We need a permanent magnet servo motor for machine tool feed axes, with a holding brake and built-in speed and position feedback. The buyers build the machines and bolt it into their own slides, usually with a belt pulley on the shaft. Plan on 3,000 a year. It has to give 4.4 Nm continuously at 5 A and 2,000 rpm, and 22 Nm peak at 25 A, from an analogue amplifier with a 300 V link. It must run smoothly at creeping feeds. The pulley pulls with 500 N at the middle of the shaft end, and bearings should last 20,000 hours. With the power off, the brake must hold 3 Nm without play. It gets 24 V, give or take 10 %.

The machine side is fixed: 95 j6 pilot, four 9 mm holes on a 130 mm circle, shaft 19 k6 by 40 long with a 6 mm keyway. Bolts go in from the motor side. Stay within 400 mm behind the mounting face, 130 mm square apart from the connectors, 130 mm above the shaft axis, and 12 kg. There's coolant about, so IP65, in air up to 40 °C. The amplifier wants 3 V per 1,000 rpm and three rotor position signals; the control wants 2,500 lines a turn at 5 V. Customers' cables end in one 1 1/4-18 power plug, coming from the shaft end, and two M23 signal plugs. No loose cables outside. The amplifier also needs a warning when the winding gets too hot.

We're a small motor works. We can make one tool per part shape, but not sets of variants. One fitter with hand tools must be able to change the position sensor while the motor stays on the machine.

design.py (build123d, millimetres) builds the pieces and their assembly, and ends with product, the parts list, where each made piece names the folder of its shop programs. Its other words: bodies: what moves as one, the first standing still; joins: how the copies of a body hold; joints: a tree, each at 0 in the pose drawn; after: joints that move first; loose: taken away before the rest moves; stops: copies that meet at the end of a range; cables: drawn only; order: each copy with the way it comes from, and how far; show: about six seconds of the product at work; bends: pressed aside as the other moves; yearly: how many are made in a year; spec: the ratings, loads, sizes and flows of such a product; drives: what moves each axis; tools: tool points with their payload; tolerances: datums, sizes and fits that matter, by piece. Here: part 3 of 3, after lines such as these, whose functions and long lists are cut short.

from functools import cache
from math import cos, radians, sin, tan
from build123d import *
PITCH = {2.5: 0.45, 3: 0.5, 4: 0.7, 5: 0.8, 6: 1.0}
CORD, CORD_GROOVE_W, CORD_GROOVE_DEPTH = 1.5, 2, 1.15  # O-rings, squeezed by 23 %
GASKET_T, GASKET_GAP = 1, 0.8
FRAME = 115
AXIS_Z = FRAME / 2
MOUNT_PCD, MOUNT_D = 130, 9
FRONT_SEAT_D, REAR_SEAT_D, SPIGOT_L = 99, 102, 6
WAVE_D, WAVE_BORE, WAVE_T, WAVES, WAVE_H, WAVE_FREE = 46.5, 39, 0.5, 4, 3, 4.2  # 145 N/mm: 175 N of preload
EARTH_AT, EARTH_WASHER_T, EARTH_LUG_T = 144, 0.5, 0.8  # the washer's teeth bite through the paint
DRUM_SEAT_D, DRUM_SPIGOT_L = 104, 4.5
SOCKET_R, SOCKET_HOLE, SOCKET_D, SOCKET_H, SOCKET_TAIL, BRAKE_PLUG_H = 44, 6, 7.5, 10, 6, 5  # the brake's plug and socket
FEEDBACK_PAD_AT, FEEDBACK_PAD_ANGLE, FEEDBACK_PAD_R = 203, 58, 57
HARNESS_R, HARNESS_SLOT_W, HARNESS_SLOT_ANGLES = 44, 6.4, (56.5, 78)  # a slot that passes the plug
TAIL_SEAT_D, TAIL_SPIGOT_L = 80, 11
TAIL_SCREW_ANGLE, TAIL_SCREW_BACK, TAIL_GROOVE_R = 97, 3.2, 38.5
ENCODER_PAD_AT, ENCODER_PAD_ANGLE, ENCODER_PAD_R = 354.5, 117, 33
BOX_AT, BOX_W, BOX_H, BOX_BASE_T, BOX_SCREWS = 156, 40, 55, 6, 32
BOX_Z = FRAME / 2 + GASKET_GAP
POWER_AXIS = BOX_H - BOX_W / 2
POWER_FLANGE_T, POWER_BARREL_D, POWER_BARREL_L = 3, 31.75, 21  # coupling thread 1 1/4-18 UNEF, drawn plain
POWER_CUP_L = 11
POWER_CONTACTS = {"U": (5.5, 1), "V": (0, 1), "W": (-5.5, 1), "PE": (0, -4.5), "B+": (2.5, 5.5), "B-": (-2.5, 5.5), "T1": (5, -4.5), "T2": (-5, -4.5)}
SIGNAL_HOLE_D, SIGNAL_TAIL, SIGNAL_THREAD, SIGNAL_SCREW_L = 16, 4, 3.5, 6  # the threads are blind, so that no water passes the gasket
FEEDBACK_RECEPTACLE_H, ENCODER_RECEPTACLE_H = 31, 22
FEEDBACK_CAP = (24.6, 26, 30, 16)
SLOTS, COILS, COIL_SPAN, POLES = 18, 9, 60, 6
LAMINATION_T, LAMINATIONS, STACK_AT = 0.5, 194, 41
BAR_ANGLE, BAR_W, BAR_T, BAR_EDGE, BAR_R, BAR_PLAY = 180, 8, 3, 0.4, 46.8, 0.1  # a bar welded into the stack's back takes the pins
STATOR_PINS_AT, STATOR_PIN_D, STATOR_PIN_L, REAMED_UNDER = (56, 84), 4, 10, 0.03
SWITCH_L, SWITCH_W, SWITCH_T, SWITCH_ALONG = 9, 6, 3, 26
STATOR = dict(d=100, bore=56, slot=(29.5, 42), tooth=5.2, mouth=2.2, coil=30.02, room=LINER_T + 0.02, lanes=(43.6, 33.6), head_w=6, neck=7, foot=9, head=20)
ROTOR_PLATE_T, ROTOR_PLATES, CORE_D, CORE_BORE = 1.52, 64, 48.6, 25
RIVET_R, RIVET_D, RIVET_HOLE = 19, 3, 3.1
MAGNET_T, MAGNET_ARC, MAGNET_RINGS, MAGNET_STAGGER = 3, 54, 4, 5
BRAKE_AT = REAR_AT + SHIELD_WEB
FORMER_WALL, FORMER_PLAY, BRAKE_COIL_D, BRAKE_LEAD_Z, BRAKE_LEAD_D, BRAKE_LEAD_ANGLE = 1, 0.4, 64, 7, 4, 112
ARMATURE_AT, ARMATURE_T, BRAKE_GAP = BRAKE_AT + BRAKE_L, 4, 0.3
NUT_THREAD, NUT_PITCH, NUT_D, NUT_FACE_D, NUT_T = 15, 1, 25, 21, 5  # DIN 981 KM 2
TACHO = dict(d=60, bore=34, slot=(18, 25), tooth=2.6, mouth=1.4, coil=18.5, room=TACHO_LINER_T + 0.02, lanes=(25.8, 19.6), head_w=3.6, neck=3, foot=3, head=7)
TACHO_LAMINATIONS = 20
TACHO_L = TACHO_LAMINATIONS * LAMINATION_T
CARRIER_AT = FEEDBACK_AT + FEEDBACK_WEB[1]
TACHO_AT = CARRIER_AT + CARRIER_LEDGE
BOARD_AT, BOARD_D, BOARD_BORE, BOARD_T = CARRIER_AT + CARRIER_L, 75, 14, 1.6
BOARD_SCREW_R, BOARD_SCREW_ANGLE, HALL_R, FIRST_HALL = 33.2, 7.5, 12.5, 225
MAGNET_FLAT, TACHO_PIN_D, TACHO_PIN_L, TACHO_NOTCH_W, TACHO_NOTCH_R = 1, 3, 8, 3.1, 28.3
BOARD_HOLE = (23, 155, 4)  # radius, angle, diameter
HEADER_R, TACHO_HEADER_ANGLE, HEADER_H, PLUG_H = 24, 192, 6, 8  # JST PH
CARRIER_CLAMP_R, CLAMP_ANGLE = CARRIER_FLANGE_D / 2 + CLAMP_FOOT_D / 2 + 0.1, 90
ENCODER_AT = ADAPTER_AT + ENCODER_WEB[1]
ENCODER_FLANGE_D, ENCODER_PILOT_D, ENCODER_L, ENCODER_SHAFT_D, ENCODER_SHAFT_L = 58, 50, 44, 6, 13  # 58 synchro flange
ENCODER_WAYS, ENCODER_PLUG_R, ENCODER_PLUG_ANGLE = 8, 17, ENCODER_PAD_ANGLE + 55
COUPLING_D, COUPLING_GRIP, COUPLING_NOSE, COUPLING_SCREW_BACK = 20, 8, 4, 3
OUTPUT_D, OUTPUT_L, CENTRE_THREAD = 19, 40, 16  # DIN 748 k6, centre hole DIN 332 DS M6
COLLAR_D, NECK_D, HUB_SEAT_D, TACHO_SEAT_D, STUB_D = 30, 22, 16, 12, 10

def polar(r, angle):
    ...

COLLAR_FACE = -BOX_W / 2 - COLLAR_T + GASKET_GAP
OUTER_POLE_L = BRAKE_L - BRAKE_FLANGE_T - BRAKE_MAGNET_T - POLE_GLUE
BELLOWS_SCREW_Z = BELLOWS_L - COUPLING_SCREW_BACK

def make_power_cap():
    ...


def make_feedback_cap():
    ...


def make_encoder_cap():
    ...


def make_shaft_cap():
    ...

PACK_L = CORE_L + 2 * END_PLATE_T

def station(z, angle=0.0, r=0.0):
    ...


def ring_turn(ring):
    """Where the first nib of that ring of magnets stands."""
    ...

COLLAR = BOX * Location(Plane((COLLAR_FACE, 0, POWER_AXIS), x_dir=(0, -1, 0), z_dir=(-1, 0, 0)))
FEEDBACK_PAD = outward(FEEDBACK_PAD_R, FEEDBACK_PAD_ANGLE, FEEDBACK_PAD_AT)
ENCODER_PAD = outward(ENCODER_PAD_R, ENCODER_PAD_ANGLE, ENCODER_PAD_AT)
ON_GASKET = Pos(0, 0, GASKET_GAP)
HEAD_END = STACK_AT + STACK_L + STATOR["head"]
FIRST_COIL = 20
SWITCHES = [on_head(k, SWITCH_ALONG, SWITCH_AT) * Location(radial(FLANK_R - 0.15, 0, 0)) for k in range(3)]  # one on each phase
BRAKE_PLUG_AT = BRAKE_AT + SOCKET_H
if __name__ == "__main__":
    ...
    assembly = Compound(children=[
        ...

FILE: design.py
        station(-OUTPUT_L) * make_shaft_cap(),  # Shaft cap-1
        COLLAR * ON_GASKET * Pos(0, 0, POWER_FLANGE_T + 3) * make_power_cap(),  # Power cap-1
        FEEDBACK_PAD * ON_GASKET * Pos(0, 0, FEEDBACK_RECEPTACLE_H + 1 - FEEDBACK_CAP[3]) * make_feedback_cap(),  # Feedback cap-1
        ENCODER_PAD * ON_GASKET * Pos(0, 0, ENCODER_RECEPTACLE_H) * make_encoder_cap(),  # Encoder cap-1
    ])


# ---------------------------------------------------------------- Wiring
TAIL, NOSE, TOP, BOTTOM = [1, 0, 0], [-1, 0, 0], [0, 0, 1], [0, 0, -1]


def out(angle, sign=1):
    return [0, *polar(sign, angle)]

def via(z, r, angle, way, aside=0.0):
    """A cable's point by station, radius and angle, with its heading there."""
    (y, up), (dy, dup) = polar(r, angle), polar(aside, angle + 90)
    return ["frame", [z, y + dy, AXIS_Z + up + dup], way]


def to_contact(name, riser, y):
    """Up through the housing's opening at station riser, and forward to a contact of the power receptacle."""
    across, high = POWER_CONTACTS[name]
    level, cup = AXIS_Z + BOX_Z + POWER_AXIS + high, BOX_AT + COLLAR_FACE - GASKET_GAP + POWER_CUP_L
    bend = min(12, riser - cup - 0.5)
    return [["frame", [riser, y, FRAME + 7], TOP], ["frame", [riser, across, level - bend], TOP],
            ["frame", [riser - bend, across, level], NOSE], ["frame", [cup, across, level], NOSE]]


def lead(d, colour, *points):
    return {"d": d, "finish": f"{colour} plastic", "through": list(points)}


def phase_lead(name, coil_number):
    angle, y, r = FIRST_COIL + 40 * coil_number + COIL_SPAN / 2, POWER_CONTACTS[name][0], sum(STATOR["lanes"]) / 2
    return lead(2.2, "black", via(HEAD_END, r, angle, TAIL), ["frame", [166, y, AXIS_Z + 47], TOP], *to_contact(name, 166, y))


def coil_link(first, second, lane):
    """From the inner end of one coil to the outer (lane 0) or inner (lane 1) end of another, laced on the rear head."""
    a, b = FIRST_COIL + 40 * first + COIL_SPAN, FIRST_COIL + 40 * second + COIL_SPAN * lane
    r0, r1 = STATOR["lanes"][1], STATOR["lanes"][lane]
    return lead(1, "brown", via(HEAD_END, r0, a, TAIL), via(HEAD_END + 4, r0, a + 8, out(a + 98)), via(HEAD_END + 4, r1, b - 7, out(b + 83)), via(HEAD_END, r1, b, NOSE))


def brake_coil_lead(colour, aside):
    """From the coil, in a loop, to the brake's plug."""
    z, top, a, r = ARMATURE_AT - OUTER_POLE_L + BRAKE_LEAD_Z, BRAKE_PLUG_AT + BRAKE_PLUG_H, BRAKE_LEAD_ANGLE, SOCKET_R
    return lead(1.3, colour, via(z, BRAKE_COIL_D / 2, a, out(a), aside), via(z, r - 6, a, out(a), aside), via(z + 5, r, a, TAIL, aside),
                via(z + 12.5 + aside, r, (a + 90) / 2, out((a - 90) / 2)), via(z + 5, r, 90, NOSE, -aside), via(top, r, 90, NOSE, -aside))


def brake_lead(name, colour, aside):
    """From the brake's socket to the power receptacle."""
    return lead(1.3, colour, via(BRAKE_AT - SOCKET_TAIL, SOCKET_R, 90, NOSE, aside), via(174.5, SOCKET_R, 90, NOSE, aside), via(169.5, SOCKET_R + 5, 90, TOP, aside),
                *to_contact(name, 169.5, -aside))


def switch_end(number, aside, way):
    return ["frame", list((SWITCHES[number] * Pos(SWITCH_L / 2, aside, SWITCH_T / 2)).position), way]


def switch_link(number):
    """From one thermal switch to the next, laced on the rear head."""
    a, z = FIRST_COIL + 40 * number, HEAD_END + 2.5
    return lead(1.1, "white", switch_end(number, -1.5, TAIL), via(z, 43.5, a + 31, out(a + 121)), via(z, 43.5, a + 55, out(a + 145)), switch_end(number + 1, 1.5, NOSE))


def thermal_lead(name, number, side):
    """From the first or last thermal switch, on the far (1) or near (-1) side, to the power receptacle."""
    z, y, a = HEAD_END + 2, 5.5 * side, 90 - 15 * side
    crest = [via(z, 47, 50, out(140))] if side > 0 else []
    return lead(1.1, "white", switch_end(number, 1.5 * side, TAIL), *crest, via(z, 46.5, a, out(a + 90 * side)), ["frame", [z, y, AXIS_Z + 52], TOP], *to_contact(name, z, y))


def feedback_lead(aside):
    a, top, r = FEEDBACK_PAD_ANGLE, BOARD_AT + BOARD_T + PLUG_H, HARNESS_R
    return lead(2.6, "grey", via(FEEDBACK_PAD_AT, FEEDBACK_PAD_R + GASKET_GAP - SIGNAL_TAIL, a, out(a, -1), aside), via(FEEDBACK_PAD_AT + 10, r, a, TAIL, aside),
                via(CARRIER_AT + 4, r, a, TAIL, aside), via(top, 41.5, a, TAIL, aside), via(top + 8.75, 32.75, a, out(a, -1), aside), via(top, HEADER_R, a, NOSE, aside))


def tacho_lead():
    r, a, _ = BOARD_HOLE
    top, middle = BOARD_AT + BOARD_T + PLUG_H, (a + TACHO_HEADER_ANGLE) / 2
    return lead(2, "grey", via(TACHO_AT + TACHO_L + TACHO["head"], r, a, TAIL), via(top, r, a, TAIL), via(top + 7.5, r - 0.7, middle, out(middle + 90)),
                via(top, HEADER_R, TACHO_HEADER_ANGLE, NOSE))


def encoder_lead():
    """Its loop lets the end housing come off far enough to pull the plug."""
    a, z = ENCODER_PAD_ANGLE, ENCODER_PAD_AT
    return lead(3.2, "grey", via(z, ENCODER_PAD_R + GASKET_GAP - SIGNAL_TAIL, a, out(a, -1)), via(z, -10, a, out(a, -1)), via(z + 2, -20, a, out(a + 90), 10),
                via(z + 4, -10, a, out(a), 20), via(ENCODER_AT + ENCODER_L + PLUG_H, ENCODER_PLUG_R, ENCODER_PLUG_ANGLE, NOSE))


# ---------------------------------------------------------------- Product
def copies(name, last, first=1):
    return [f"{name}-{k}" for k in range(first, last + 1)]


def put(names, way, travel):
    return {"put": [names] if isinstance(names, str) else names, "from": way, "travel": travel}


def wound(names):
    return [{"put": [name], "in_place": "wound"} for name in names]


def group(name, first, *steps):
    return {"group": name, "steps": [{"put": [first] if isinstance(first, str) else first}, *steps]}


def with_washer(screw, number, under):
    """A screw with its captive washer."""
    return group(screw.lower(), screw, put(f"Bond washer-{number}", under, 15))


def made(folder, material, finish, **more):
    return {"folder": folder, "material": material, "finish": finish, **more}


def bought(name, material, finish, grams, **more):
    return {"bought": name, "material": material, "finish": finish, "grams": grams, **more}


def radial_thread(z, bore):
    return [{"male": False, "d": 4, "pitch": PITCH[4], "from": [0, COUPLING_D / 2, z], "to": [0, bore / 2, z]}]


def cord(seat_d):
    return {"bought": f"ORING {seat_d - 2 * CORD:g}x{CORD}"}


BLACK = "#141416 paint"
STACK, TACHO_STACK, PACK = copies("Stator lamination", LAMINATIONS), copies("Tacho lamination", TACHO_LAMINATIONS), copies("Rotor plate", ROTOR_PLATES)
MAGNETS = copies("Rotor magnet", POLES * MAGNET_RINGS)

product = {
    "name": "Permanent magnet servo motor, frame 071 B, with brake, tachogenerator and encoder",
    "yearly": 3000,
    "pieces": {
        "Housing": made("housing", "aluminium 6063-T6", BLACK),
        "Front shield": made("front_shield", "aluminium A380", "aluminium"),
        "Rear shield": made("rear_shield", "aluminium A380", BLACK),
        "Feedback housing": made("feedback_housing", "aluminium A380", BLACK),
        "Adapter": made("adapter", "aluminium A380", BLACK),
        "End housing": made("end_housing", "aluminium A380", BLACK),
        "Power box": made("power_box", "aluminium A380", BLACK),
        "Rating plate": made("rating_plate", "aluminium 5052-H32", "aluminium"),
        "Stator lamination": made("stator_lamination", "electrical steel M400-50A", "steel"),  # the strip comes insulated on both faces, with a weldable C-5 coat
        "Tacho lamination": made("tacho_lamination", "electrical steel M400-50A", "steel"),  # the same insulated strip
        "Stator bar": made("stator_bar", "mild steel S235", "steel"),
        "Slot liner": made("slot_liner", "PET", "white plastic", flexible=True),  # PET stands for class F aramid and polyester laminate
        "Slot wedge": made("slot_wedge", "PET", "white plastic"),
        "Shaft": made("shaft", "alloy steel 42CrMo4", "steel"),
        "Rotor plate": made("rotor_plate", "steel DC01", "steel"),
        "Rotor end plate": made("rotor_end_plate", "aluminium 6061-T6", "aluminium"),
        "Bandage ring": made("bandage_ring", "stainless steel 304", "stainless steel"),
        "Inner pole": made("inner_pole", "free-cutting steel 11SMnPb30", "steel"),
        "Outer pole": made("outer_pole", "free-cutting steel 11SMnPb30", "steel"),
        "Armature": made("armature", "free-cutting steel 11SMnPb30", "blackened steel"),  # its friction face is case hardened and ground
        "Brake spring": made("brake_spring", "spring steel", "blackened steel", flexible=True),
        "Coil former": made("coil_former", "PA6-GF30", "black plastic"),
        "Brake hub": made("brake_hub", "aluminium 6061-T6", "aluminium"),
        "Tacho hub": made("tacho_hub", "free-cutting steel 11SMnPb30", "steel"),
        "Tacho carrier": made("tacho_carrier", "aluminium 6061-T6", "aluminium"),
        "Hall board": made("hall_board", "FR4", "green plastic"),
        "Adapter gasket": made("adapter_gasket", "rubber NBR", "black rubber"),
        "Box gasket": made("box_gasket", "rubber NBR", "black rubber"),
        "Stator coil": bought("enamelled copper wire 0.9, class F, 46 turns, 300 V 5 A", "copper", "copper", 87),
        "Tacho coil": bought("enamelled copper wire 0.28, class F, 90 turns", "copper", "copper", 3.5),
        "Brake coil": bought("enamelled copper wire 0.28, 940 turns, 43 ohm, 24 V 0.56 A", "copper", "copper", 83),
        "Phase paper": bought("aramid and polyester insulating strip NMN 14 x 0.3, class F, cut 25 long", "PET", "white plastic", 0.12, flexible=True),
        "Tacho liner": bought("aramid and polyester insulating strip NMN 12 x 0.25, class F, cut 21 long", "PET", "white plastic", 0.07, flexible=True),
        "Thermal switch": bought("winding thermal switch 130 C in a 2 kV insulating cap, normally closed, 250 V 2.5 A", "PBT-GF30", "white plastic", 1),
        "Rotor magnet": bought("SmCo arc magnet R27.3 x 3 x 24.3, 54 degrees, 0.9 T", "steel", "nickel", 14.9),
        "Bandage": bought("resin glass banding tape 0.3", "fabric", "#c9b877 plastic", 10),
        "Brake magnet": bought("ferrite ring magnet 72 x 36.2 x 3.5, ground, 0.40 T, axial", "ceramic", "dark grey paint", 52),
        "Friction lining": bought("resin-bonded friction ring 66.8 x 36.2 x 2", "bakelite", "#5a4a3a plastic", 9),
        "Tacho magnet": bought("bonded SmCo ring magnet 33 x 24 x 8, 0.6 T, six poles radial, keyed by a flat in its bore", "ceramic", "dark grey paint", 19),
        "Hall magnet": bought("ferrite ring magnet 31 x 18 x 4, six poles axial, keyed by a flat in its bore", "ceramic", "dark grey paint", 10),
        "Front bearing inner": {"bought": "BEARING 6005"},
        "Front bearing outer": {"bought": "BEARING 6005"},
        "Rear bearing inner": {"bought": "BEARING 6203"},
        "Rear bearing outer": {"bought": "BEARING 6203"},
        "Wave spring": bought(f"bearing preload wave washer {WAVE_D} x {WAVE_BORE} x {WAVE_T}, {WAVES} waves, free height {WAVE_FREE}, 175 N at {WAVE_H}", "spring steel", "blackened steel", 2,
                              flexible=True),
        "Bearing shim": bought("bearing shim ring 34 x 40 x 0.3, non-magnetic", "brass C260", "brass", 0.9),
        "Spacer": bought("ground inner ring IR 17 x 22 x 16", "bearing steel 100Cr6", "steel", 19),
        "Lock nut": bought("slotted lock nut DIN 981 KM 2, M15 x 1", "steel C45", "steel", 10,
                           threads=[{"male": False, "d": NUT_THREAD, "pitch": NUT_PITCH, "from": [0, 0, 0], "to": [0, 0, NUT_T]}]),
        "Brake socket": bought("keyed panel socket, 2 poles, 60 V 3 A", "PBT-GF30", "black plastic", 1),
        "Brake plug": bought("keyed plug, 2 poles, 60 V 3 A", "PBT-GF30", "black plastic", 0.7),
        "Harness grommet": bought("oval grommet 23 x 6.4", "silicone", "white plastic", 0.3),
        "Lead sleeve": bought("silicone insulating sleeving 3 x 0.5, cut 4 long", "silicone", "white plastic", 0.03),
        "Lead bush": bought("silicone insulating sleeving 18 x 1, cut 7.5 long", "silicone", "white plastic", 0.5),
        "Shim": bought("shim ring DIN 988 16 x 22 x 0.3", "spring steel", "steel", 0.4),
        "Key": bought("parallel key DIN 6885 A 5 x 5 x 14", "steel C45", "steel", 2.5),
        "Shaft seal": bought("radial shaft seal DIN 3760 A 25 x 40 x 7 FKM", "rubber FKM", "#4a2c20 plastic", 8),
        "Front O-ring": cord(FRONT_SEAT_D),
        "Rear O-ring": cord(REAR_SEAT_D),
        "Drum O-ring": cord(DRUM_SEAT_D),
        "Tail O-ring": cord(TAIL_SEAT_D),
        "Encoder": bought("incremental encoder, 58 synchro flange, 2500 lines, 5 V 0.1 A", "aluminium 6061-T6", "aluminium", 210),
        "Encoder shaft": bought("incremental encoder, 58 synchro flange, 2500 lines, 5 V 0.1 A", "stainless steel 304", "stainless steel", 10),
        "Coupling hub": bought("tapered socket hub of a plug-in coupling, size 20, bore 10", "aluminium 6061-T6", "aluminium", 8, threads=radial_thread(-COUPLING_SCREW_BACK, STUB_D)),
        "Coupling bellows": bought("plug-in metal bellows coupling with a tapered plug, size 20, bore 6, 0.8 longer when free, 12 N", "stainless steel 304", "stainless steel", 14,
                                   threads=radial_thread(BELLOWS_SCREW_Z, ENCODER_SHAFT_D)),
        "Synchro clamp": bought("synchro clamp for M3", "stainless steel 304", "stainless steel", 2),
        "Feedback header": bought("header JST B9B-PH-K, 2 A", "PA6", "white plastic", 0.5),
        "Feedback plug": bought("keyed plug JST PHR-9, 2 A", "PA6", "white plastic", 0.5),
        "Tacho header": bought("header JST B4B-PH-K, 2 A", "PA6", "white plastic", 0.3),
        "Tacho plug": bought("keyed plug JST PHR-4, 2 A", "PA6", "white plastic", 0.3),
        "Encoder plug": bought("keyed plug JST PHR-8, 2 A", "PA6", "white plastic", 0.5),
        "Power receptacle": bought("circular flange connector, 8 latching crimp pins, PE pin bonded to the shell, 500 V 25 A, IP65", "aluminium 6061-T6", BLACK, 50),
        "Feedback receptacle": bought("M23 flange connector, long, 12 pins, 7 A, IP65", "brass C360", "blackened steel", 45),
        "Encoder receptacle": bought("M23 flange connector, short, 12 pins, 7 A, IP65", "brass C360", "blackened steel", 35),
        "Power gasket": bought("flange gasket for the power connector", "rubber NBR", "black rubber", 1.5),
        "Signal gasket": bought("flange gasket for M23 connectors", "rubber NBR", "black rubber", 0.5),
        "Earth washer": bought("serrated lock washer DIN 6798 A 4.3", "spring steel", "zinc steel", 0.15),
        "Bond washer": bought("captive serrated lock washer DIN 6907 A 3", "spring steel", "blackened steel", 0.06),
        "Earth lug": bought("earth ring terminal M4, 1.5 mm2, angled", "copper", "zinc steel", 0.6),
        "Shaft cap": bought("vinyl shaft cap 19 x 38", "PVC", "#d8201c plastic", 6),
        "Power cap": bought("tapered protective cap 32", "LDPE", "#ecd51c plastic", 5),
        "Feedback cap": bought("tapered protective cap 23", "LDPE", "#ecd51c plastic", 2),
        "Encoder cap": bought("flanged protective cap 20", "LDPE", "#b4bac8 plastic", 1),
        "Drive rivet": bought("round head grooved pin ISO 8746 2 x 4", "stainless steel 304", "steel", 0.2),
        "Rotor rivet": {"bought": f"RIVET {RIVET_D}x{PACK_L:g}"},  # cut from rivet wire and upset at both ends
        "Stator pin": {"bought": f"ISO2338 {STATOR_PIN_D}x{STATOR_PIN_L}"},
        "Tacho pin": {"bought": f"ISO2338 {TACHO_PIN_D}x{TACHO_PIN_L}"},
        "Shield screw": {"bought": "ISO4762 M5x16", "finish": "blackened steel"},
        "Lug screw": {"bought": "ISO4762 M4x20", "finish": BLACK},
        "Adapter screw": {"bought": "ISO4762 M4x16", "finish": BLACK},
        "Brake screw": {"bought": "ISO4762 M4x12"},
        "Earth screw": {"bought": "ISO4762 M4x8"},
        "Box screw": {"bought": "ISO4762 M3x12", "finish": BLACK},  # heads are painted after tightening
        "Clamp screw": {"bought": "ISO4762 M3x10"},
        "Power screw": {"bought": "ISO7045 M3x10", "finish": "blackened steel"},
        "Signal screw": bought("slotted cheese head screw ISO 1207 M2.5 x 6", "bolt steel 23MnB4", BLACK, 0.4,
                               threads=[{"male": True, "d": 2.5, "pitch": PITCH[2.5], "from": [0, 0, 0], "to": [0, 0, -SIGNAL_SCREW_L]}]),
        "Armature screw": {"bought": "ISO7045 M3x4"},
        "Hub screw": {"bought": "ISO7045 M3x5"},
        "Board screw": {"bought": "ISO7045 M3x8"},
        "Tail screw": {"bought": "ISO4026 M4x6", "finish": "blackened steel"},
        "Set screw": {"bought": "ISO4026 M4x5", "finish": "blackened steel"},
    },
    "bodies": {
        "frame": ["Housing-1"],
        "rotor": ["Shaft-1", *PACK, *copies("Rotor end plate", 2), *copies("Rotor rivet", 3), *MAGNETS, "Bandage-1", *copies("Bandage ring", 2),
                  "Front bearing inner-1", "Rear bearing inner-1", "Spacer-1", "Key-1", "Shim-1", "Brake hub-1", "Brake spring-1", *copies("Hub screw", 3),
                  "Lock nut-1", "Tacho hub-1", "Tacho magnet-1", "Hall magnet-1", *copies("Set screw", 3), "Coupling hub-1", "Coupling bellows-1", "Encoder shaft-1"],
        "armature": ["Armature-1", *copies("Armature screw", 3)],
        "shaft cap": ["Shaft cap-1"],
    },
    "joins": [
        *[[a, b, "weld"] for a, b in zip(STACK, STACK[1:])],  # laser seams on the stamped edges, in the back notches
        *[[sheet, "Housing-1", "press"] for sheet in STACK],  # shrunk in, with retaining compound
        *[["Stator bar-1", sheet, "weld"] for sheet in STACK[::13]],  # two laser seams, along both its edges
        *[[pin, part, "press"] for pin in copies("Stator pin", 2) for part in ("Housing-1", "Stator bar-1")],
        *[[name, STACK[0], "glue"] for name in copies("Slot liner", SLOTS)],  # impregnating resin
        *[[wedge, liner, "glue"] for wedge, liner in zip(copies("Slot wedge", SLOTS), copies("Slot liner", SLOTS))],
        *[[f"Stator coil-{k}", f"Slot liner-{2 * k}", "glue"] for k in range(1, COILS + 1)],
        *[[name, f"Stator coil-{k % COILS + 1}", "glue"] for k, name in enumerate(copies("Phase paper", 2 * COILS))],
        *[[f"Thermal switch-{k}", f"Stator coil-{k}", "glue"] for k in (1, 2, 3)],  # laced on and impregnated with the winding
        *[[plate, "Shaft-1", "press"] for plate in PACK + copies("Rotor end plate", 2)],
        *[[name, PACK[(2 * (k // POLES) + 1) * ROTOR_PLATES // (2 * MAGNET_RINGS)], "glue"] for k, name in enumerate(MAGNETS)],
        ["Bandage-1", "Rotor end plate-1", "glue"],
        *[[ring, "Bandage-1", "press"] for ring in copies("Bandage ring", 2)],
        ["Front bearing inner-1", "Shaft-1", "press"],
        ["Rear bearing inner-1", "Shaft-1", "press"],
        ["Shaft seal-1", "Front shield-1", "press"],
        *[[part, pole, "glue"] for part in ("Brake magnet-1", "Coil former-1", "Friction lining-1") for pole in ("Inner pole-1", "Outer pole-1")],  # potted
        ["Lead sleeve-1", "Outer pole-1", "glue"],
        ["Brake socket-1", "Rear shield-1", "glue"],
        ["Harness grommet-1", "Feedback housing-1", "glue"],
        ["Lead bush-1", "Housing-1", "glue"],
        *[["Brake coil-1", half, "glue"] for half in copies("Coil former", 2)],
        *[[a, b, "glue"] for a, b in zip(TACHO_STACK, TACHO_STACK[1:])],  # bonding varnish
        [TACHO_STACK[0], "Tacho carrier-1", "glue"],
        ["Tacho pin-1", "Tacho carrier-1", "press"],
        *[[name, TACHO_STACK[0], "glue"] for name in copies("Tacho liner", SLOTS)],  # varnished with the winding
        *[[f"Tacho coil-{k}", f"Tacho liner-{2 * k - 1}", "glue"] for k in range(1, COILS + 1)],
        *[[name, "Tacho carrier-1", "clamp"] for name in copies("Synchro clamp", 3)],  # slackened to phase the Hall signals
        *[[name, "Encoder-1", "clamp"] for name in copies("Synchro clamp", 6, 4)],
        ["Tacho magnet-1", "Tacho hub-1", "glue"],
        ["Hall magnet-1", "Tacho hub-1", "glue"],
        *[[f"{name} header-1", "Hall board-1", "solder"] for name in ("Feedback", "Tacho")],
        # The plugs hold by their friction locks and pull out by hand
        *[[f"{name} plug-1", f"{name} header-1", "press"] for name in ("Feedback", "Tacho")],
        ["Encoder plug-1", "Encoder-1", "press"],
        ["Brake plug-1", "Brake socket-1", "press"],
        # Thread locker on every screw and nut that turns with the rotor
        ["Lock nut-1", "Shaft-1", "glue"],
        *[[screw, "Armature-1", "glue"] for screw in copies("Armature screw", 3)],
        *[[screw, "Brake hub-1", "glue"] for screw in copies("Hub screw", 3)],
        *[[screw, hub, "glue"] for screw, hub in zip(copies("Set screw", 3), ("Tacho hub-1", "Coupling hub-1", "Coupling bellows-1"))],
        *[[rivet, "Housing-1", "press"] for rivet in copies("Drive rivet", 2)],
        *[[f"{name} cap-1", f"{name} receptacle-1", "press"] for name in ("Power", "Feedback", "Encoder")],  # soft caps, drawn stretched; they pull off by hand
    ],
    "joints": [
        {"name": "shaft", "type": "hinge", "on": "frame", "moves": "rotor", "at": [0, 0, AXIS_Z], "axis": TAIL, "after": {"brake release": BRAKE_GAP}},
        # Without current the ring magnet holds the armature on the poles, against the flat spring.
        {"name": "brake release", "type": "slide", "on": "rotor", "moves": "armature", "at": [ARMATURE_AT, 0, AXIS_Z], "axis": TAIL, "range": [0, BRAKE_GAP]},
        {"name": "shaft cap", "type": "slide", "on": "rotor", "moves": "shaft cap", "at": [-OUTPUT_L, 0, AXIS_Z], "axis": NOSE, "range": [0, 60], "loose": True},
    ],
    "stops": [
        {"joint": "brake release", "at": 0, "between": ["Armature-1", "Outer pole-1"]},
        {"joint": "brake release", "at": BRAKE_GAP, "between": ["Armature-1", "Brake spring-1"]},
    ],
    "bends": [["Brake spring-1", screw] for screw in copies("Armature screw", 3)],
    # 0.97 N m/A: 5 A continuous, 25 A peak; 2000 rpm.
    "drives": [{"joint": "shaft", "by": ["Stator coil-1", "Rotor magnet-1"], "rated": 4.4, "peak": 22, "speed": 12000, "brake": True}],
    "tools": [{"on": "Shaft-1", "at": [-OUTPUT_L / 2, 0, AXIS_Z], "payload_kg": 2}],
    # Rails, all from the amplifier's cabinet, which also holds the stop circuit and the brake's suppressor:
    #   300 V link, 5 A, 25 A peak -> power receptacle U, V, W -> 1.5 mm2 leads -> three coils in series a phase, in star; the amplifier limits how long the peak lasts
    #   earth                      -> power receptacle PE and shell -> earth screw in the housing; serrated washers bond the box to both shell and housing
    #   24 V, 0.56 A brake output  -> power receptacle B+, B- -> brake socket in the rear shield -> brake plug -> brake coil
    #   24 V monitor input, 10 mA  -> power receptacle T1, T2 -> three thermal switches in series
    #   15 V, 55 mA                -> feedback receptacle -> five cores -> Hall board J1; four more cores bring the tachogenerator back from J2
    #   5 V, 0.1 A                 -> encoder receptacle -> eight cores -> encoder
    # The power receptacle's leads are 30 longer than drawn, so that their crimped pins latch in outside; the slack lies in the box
    "cables": [
        *[phase_lead(name, k) for k, name in enumerate("UVW")],
        *[coil_link(k, k + 3, 0) for k in range(6)],
        *[coil_link(k, k + 1, 1) for k in (6, 7)],  # star point
        lead(2.2, "green", *to_contact("PE", EARTH_AT + 5.6, 0)),
        brake_coil_lead("red", 0.8),
        brake_coil_lead("blue", -0.8),
        brake_lead("B+", "red", -0.8),
        brake_lead("B-", "blue", 0.8),
        thermal_lead("T1", 0, 1),
        switch_link(0),
        switch_link(1),
        thermal_lead("T2", 2, -1),
        feedback_lead(1.6),
        feedback_lead(-1.6),
        tacho_lead(),
        encoder_lead(),
    ],
    "order": [
        {"put": ["Housing-1"]},
        group("stator", STACK[0], *[put(sheet, TAIL, 5) for sheet in STACK[1:]],
              put("Stator bar-1", out(BAR_ANGLE), 10),
              put(copies("Slot liner", SLOTS), TAIL, 112),
              put(copies("Slot wedge", SLOTS), TAIL, 112),  # the inserter draws wedges and coils in with one stroke, and the heads are formed after
              *wound(copies("Stator coil", COILS)),
              put(copies("Phase paper", COILS), NOSE, 20), put(copies("Phase paper", 2 * COILS, COILS + 1), TAIL, 20),
              put(copies("Thermal switch", 3), TAIL, 20)),
        put("@stator", TAIL, 172),  # the bar need only lie within 1.5 of the holes' line
        put(copies("Stator pin", 2), out(BAR_ANGLE), 15),  # their holes are drilled and reamed now, and end blind in the yoke, where they aren't drawn
        put("Lead bush-1", TOP, 10),
        group("front end", "Front shield-1", put("Front O-ring-1", TAIL, 20), put("Wave spring-1", TAIL, 20)),
        put("@front end", NOSE, 30),
        put(copies("Shield screw", 4), NOSE, 25),
        group("rotor", "Shaft-1",
              group("pack", "Rotor end plate-1", *[put(plate, TAIL, 5) for plate in PACK], put("Rotor end plate-2", TAIL, 5), put(copies("Rotor rivet", 3), TAIL, 117)),
              put("@pack", TAIL, 247),  # a rivet in line with the keyways
              *[put(name, out(360 / POLES * (k + 0.5) + ring_turn(k // POLES)), 10) for k, name in enumerate(MAGNETS)],
              *wound(["Bandage-1"]),
              put("Bandage ring-1", NOSE, 85), put("Bandage ring-2", TAIL, 135),  # then balanced to G2.5, with putty inside the end plates' rims
              put(["Front bearing inner-1", "Front bearing outer-1"], NOSE, 75),
              group("rear end", "Rear shield-1", put("Rear O-ring-1", NOSE, 20), put("Brake socket-1", TAIL, 40),
                    put(["Rear bearing inner-1", "Rear bearing outer-1"], TAIL, 50)),
              put("@rear end", TAIL, 110),  # a sleeve presses on the inner ring alone, while the shaft stands on its output shoulder
              put("Bearing shim-1", TAIL, 95),  # chosen so that the inner pole nips the outer ring by up to 0.05
              put("Spacer-1", TAIL, 95),
              put("Shim-1", TAIL, 75),
              {"put": ["Key-1"], "path": [[0, 0, 6], [70, 0, 0]]},
              group("brake body", "Inner pole-1", put("Brake magnet-1", TAIL, 25), put("Outer pole-1", TAIL, 25),
                    group("brake winding", "Coil former-1", put("Coil former-2", TAIL, 10), *wound(["Brake coil-1"])),
                    put("@brake winding", TAIL, 20), put("Lead sleeve-1", out(BRAKE_LEAD_ANGLE), 10), put("Friction lining-1", TAIL, 10)),
              put("@brake body", TAIL, 90),
              put(copies("Brake screw", 4), TAIL, 45),
              put("Brake plug-1", TAIL, 30),
              group("brake disc", "Brake hub-1", put("Brake spring-1", NOSE, 20), put(copies("Hub screw", 3), NOSE, 20), put("Armature-1", NOSE, 20),
                    put(copies("Armature screw", 3), TAIL, 15)),
              put("@brake disc", TAIL, 75),
              put("Lock nut-1", TAIL, 55)),
        put("@rotor", TAIL, 232),  # the brake socket's leads go up through the bush while the joint is still open
        put(copies("Shield screw", 8, 5), TAIL, 50),
        group("tacho rotor", "Tacho hub-1", put("Tacho magnet-1", NOSE, 20), put("Hall magnet-1", TAIL, 10)),
        put("@tacho rotor", TAIL, 50),
        put("Set screw-1", TOP, 15),
        put("Signal gasket-1", out(FEEDBACK_PAD_ANGLE), 10),
        put("Feedback receptacle-1", out(FEEDBACK_PAD_ANGLE), 15),  # with its leads, which end in the open drum, where they latch into their plug
        put(copies("Signal screw", 4), out(FEEDBACK_PAD_ANGLE), 40),
        group("feedback end", "Feedback housing-1", put("Drum O-ring-1", NOSE, 15), put("Harness grommet-1", TAIL, 45)),
        put("@feedback end", TAIL, 70),  # the plug passes straight through the grommet
        put(copies("Lug screw", 4), TAIL, 60),
        group("tacho", "Tacho carrier-1", put("Tacho pin-1", out(FIRST_HALL), 12),
              group("tacho stator", TACHO_STACK[0], *[put(sheet, TAIL, 5) for sheet in TACHO_STACK[1:]],
                    put(copies("Tacho liner", SLOTS), TAIL, 15), *wound(copies("Tacho coil", COILS))),
              put("@tacho stator", TAIL, 35),
              group("board", "Hall board-1", put(["Feedback header-1", "Tacho header-1"], TAIL, 10)),
              put("@board", TAIL, 10),
              put(copies("Board screw", 3), TAIL, 15),
              put("Tacho plug-1", TAIL, 10)),
        put("@tacho", TAIL, 50),
        put(copies("Synchro clamp", 3), TAIL, 45),
        put(copies("Clamp screw", 3), TAIL, 50),
        put("Feedback plug-1", TAIL, 15),
        put("Coupling hub-1", TAIL, 15),
        put("Set screw-2", TOP, 10),
        put("Adapter gasket-1", TAIL, 15),
        put("Adapter-1", TAIL, 20),
        put(copies("Adapter screw", 4), TAIL, 65),
        group("encoder", ["Encoder-1", "Encoder shaft-1"], put("Coupling bellows-1", NOSE, 15), put("Set screw-3", TOP, 12)),
        put("@encoder", TAIL, 55),
        *[{"put": [f"Synchro clamp-{k + 4}"], "path": [out(CLAMP_ANGLE + 120 * k, 1.5), [50, 0, 0]]} for k in range(3)],
        put(copies("Clamp screw", 6, 4), TAIL, 55),
        group("tail end", "End housing-1", put("Tail O-ring-1", NOSE, 10),
              put("Signal gasket-2", out(ENCODER_PAD_ANGLE), 15),
              put("Encoder receptacle-1", out(ENCODER_PAD_ANGLE), 20),
              put(copies("Signal screw", 8, 5), out(ENCODER_PAD_ANGLE), 35)),
        put("Encoder plug-1", TAIL, 10),
        put("@tail end", TAIL, 45),
        *[put(f"Tail screw-{k + 1}", out(TAIL_SCREW_ANGLE + 120 * k), 15) for k in range(3)],
        put("Earth washer-1", TOP, 10),
        put("Earth lug-1", TOP, 10),
        put("Earth screw-1", TOP, 20),
        put("Box gasket-1", TOP, 15),
        put("Power box-1", TOP, 20),
        *[with_washer(f"Box screw-{k}", k, BOTTOM) for k in range(1, 5)],
        *[put(f"@box screw-{k}", TOP, 65) for k in (1, 2)],
        *[{"put": [f"@box screw-{k}"], "path": [[0, 0, 12.2], [0, side * 15, 0]]} for k, side in ((3, 1), (4, -1))],  # under the shoulders: a ball-end key reaches them
        put("Power gasket-1", NOSE, 10),
        put("Power receptacle-1", NOSE, 20),
        *[with_washer(f"Power screw-{k}", k + 4, TAIL) for k in range(1, 5)],
        *[put(f"@power screw-{k}", NOSE, 35) for k in range(1, 5)],
        put("Shaft seal-1", NOSE, 55),
        put("Rating plate-1", out(180), 10),
        put(copies("Drive rivet", 2), out(180), 10),
        put("Power cap-1", NOSE, 30),
        put("Feedback cap-1", out(FEEDBACK_PAD_ANGLE), 20),
        put("Encoder cap-1", out(ENCODER_PAD_ANGLE), 10),
        put("Shaft cap-1", NOSE, 45),
    ],
    "show": [
        {"move": {"shaft cap": 60}, "seconds": 1},
        {"move": {"brake release": BRAKE_GAP}, "seconds": 0.3},
        {"move": {"shaft": 1080}, "seconds": 2.6},
        {"move": {"shaft": 360}, "seconds": 1.8},
        {"move": {"brake release": 0}, "seconds": 0.3},
    ],
    "tolerances": {"together": [["Housing", "Stator bar"]]},  # both pin holes are drilled and reamed through the two in one clamping, once the stator is shrunk in
    "spec": {
        "grams": 10350,
        "volts": 300,  # the winding's rail; brake, board and encoder have their own 24, 15 and 5 V
        "watts": 920,
        "ip": 65,
        "mates": [["Front shield-1", f"PCD {MOUNT_PCD}"]],
        "loads": [{"joint": "shaft", "newton_metres": 22}, {"on": "Shaft-1", "newtons": 500, "way": [0, 0, -1], "at": [-OUTPUT_L / 2, 0, AXIS_Z]}],
    },
}
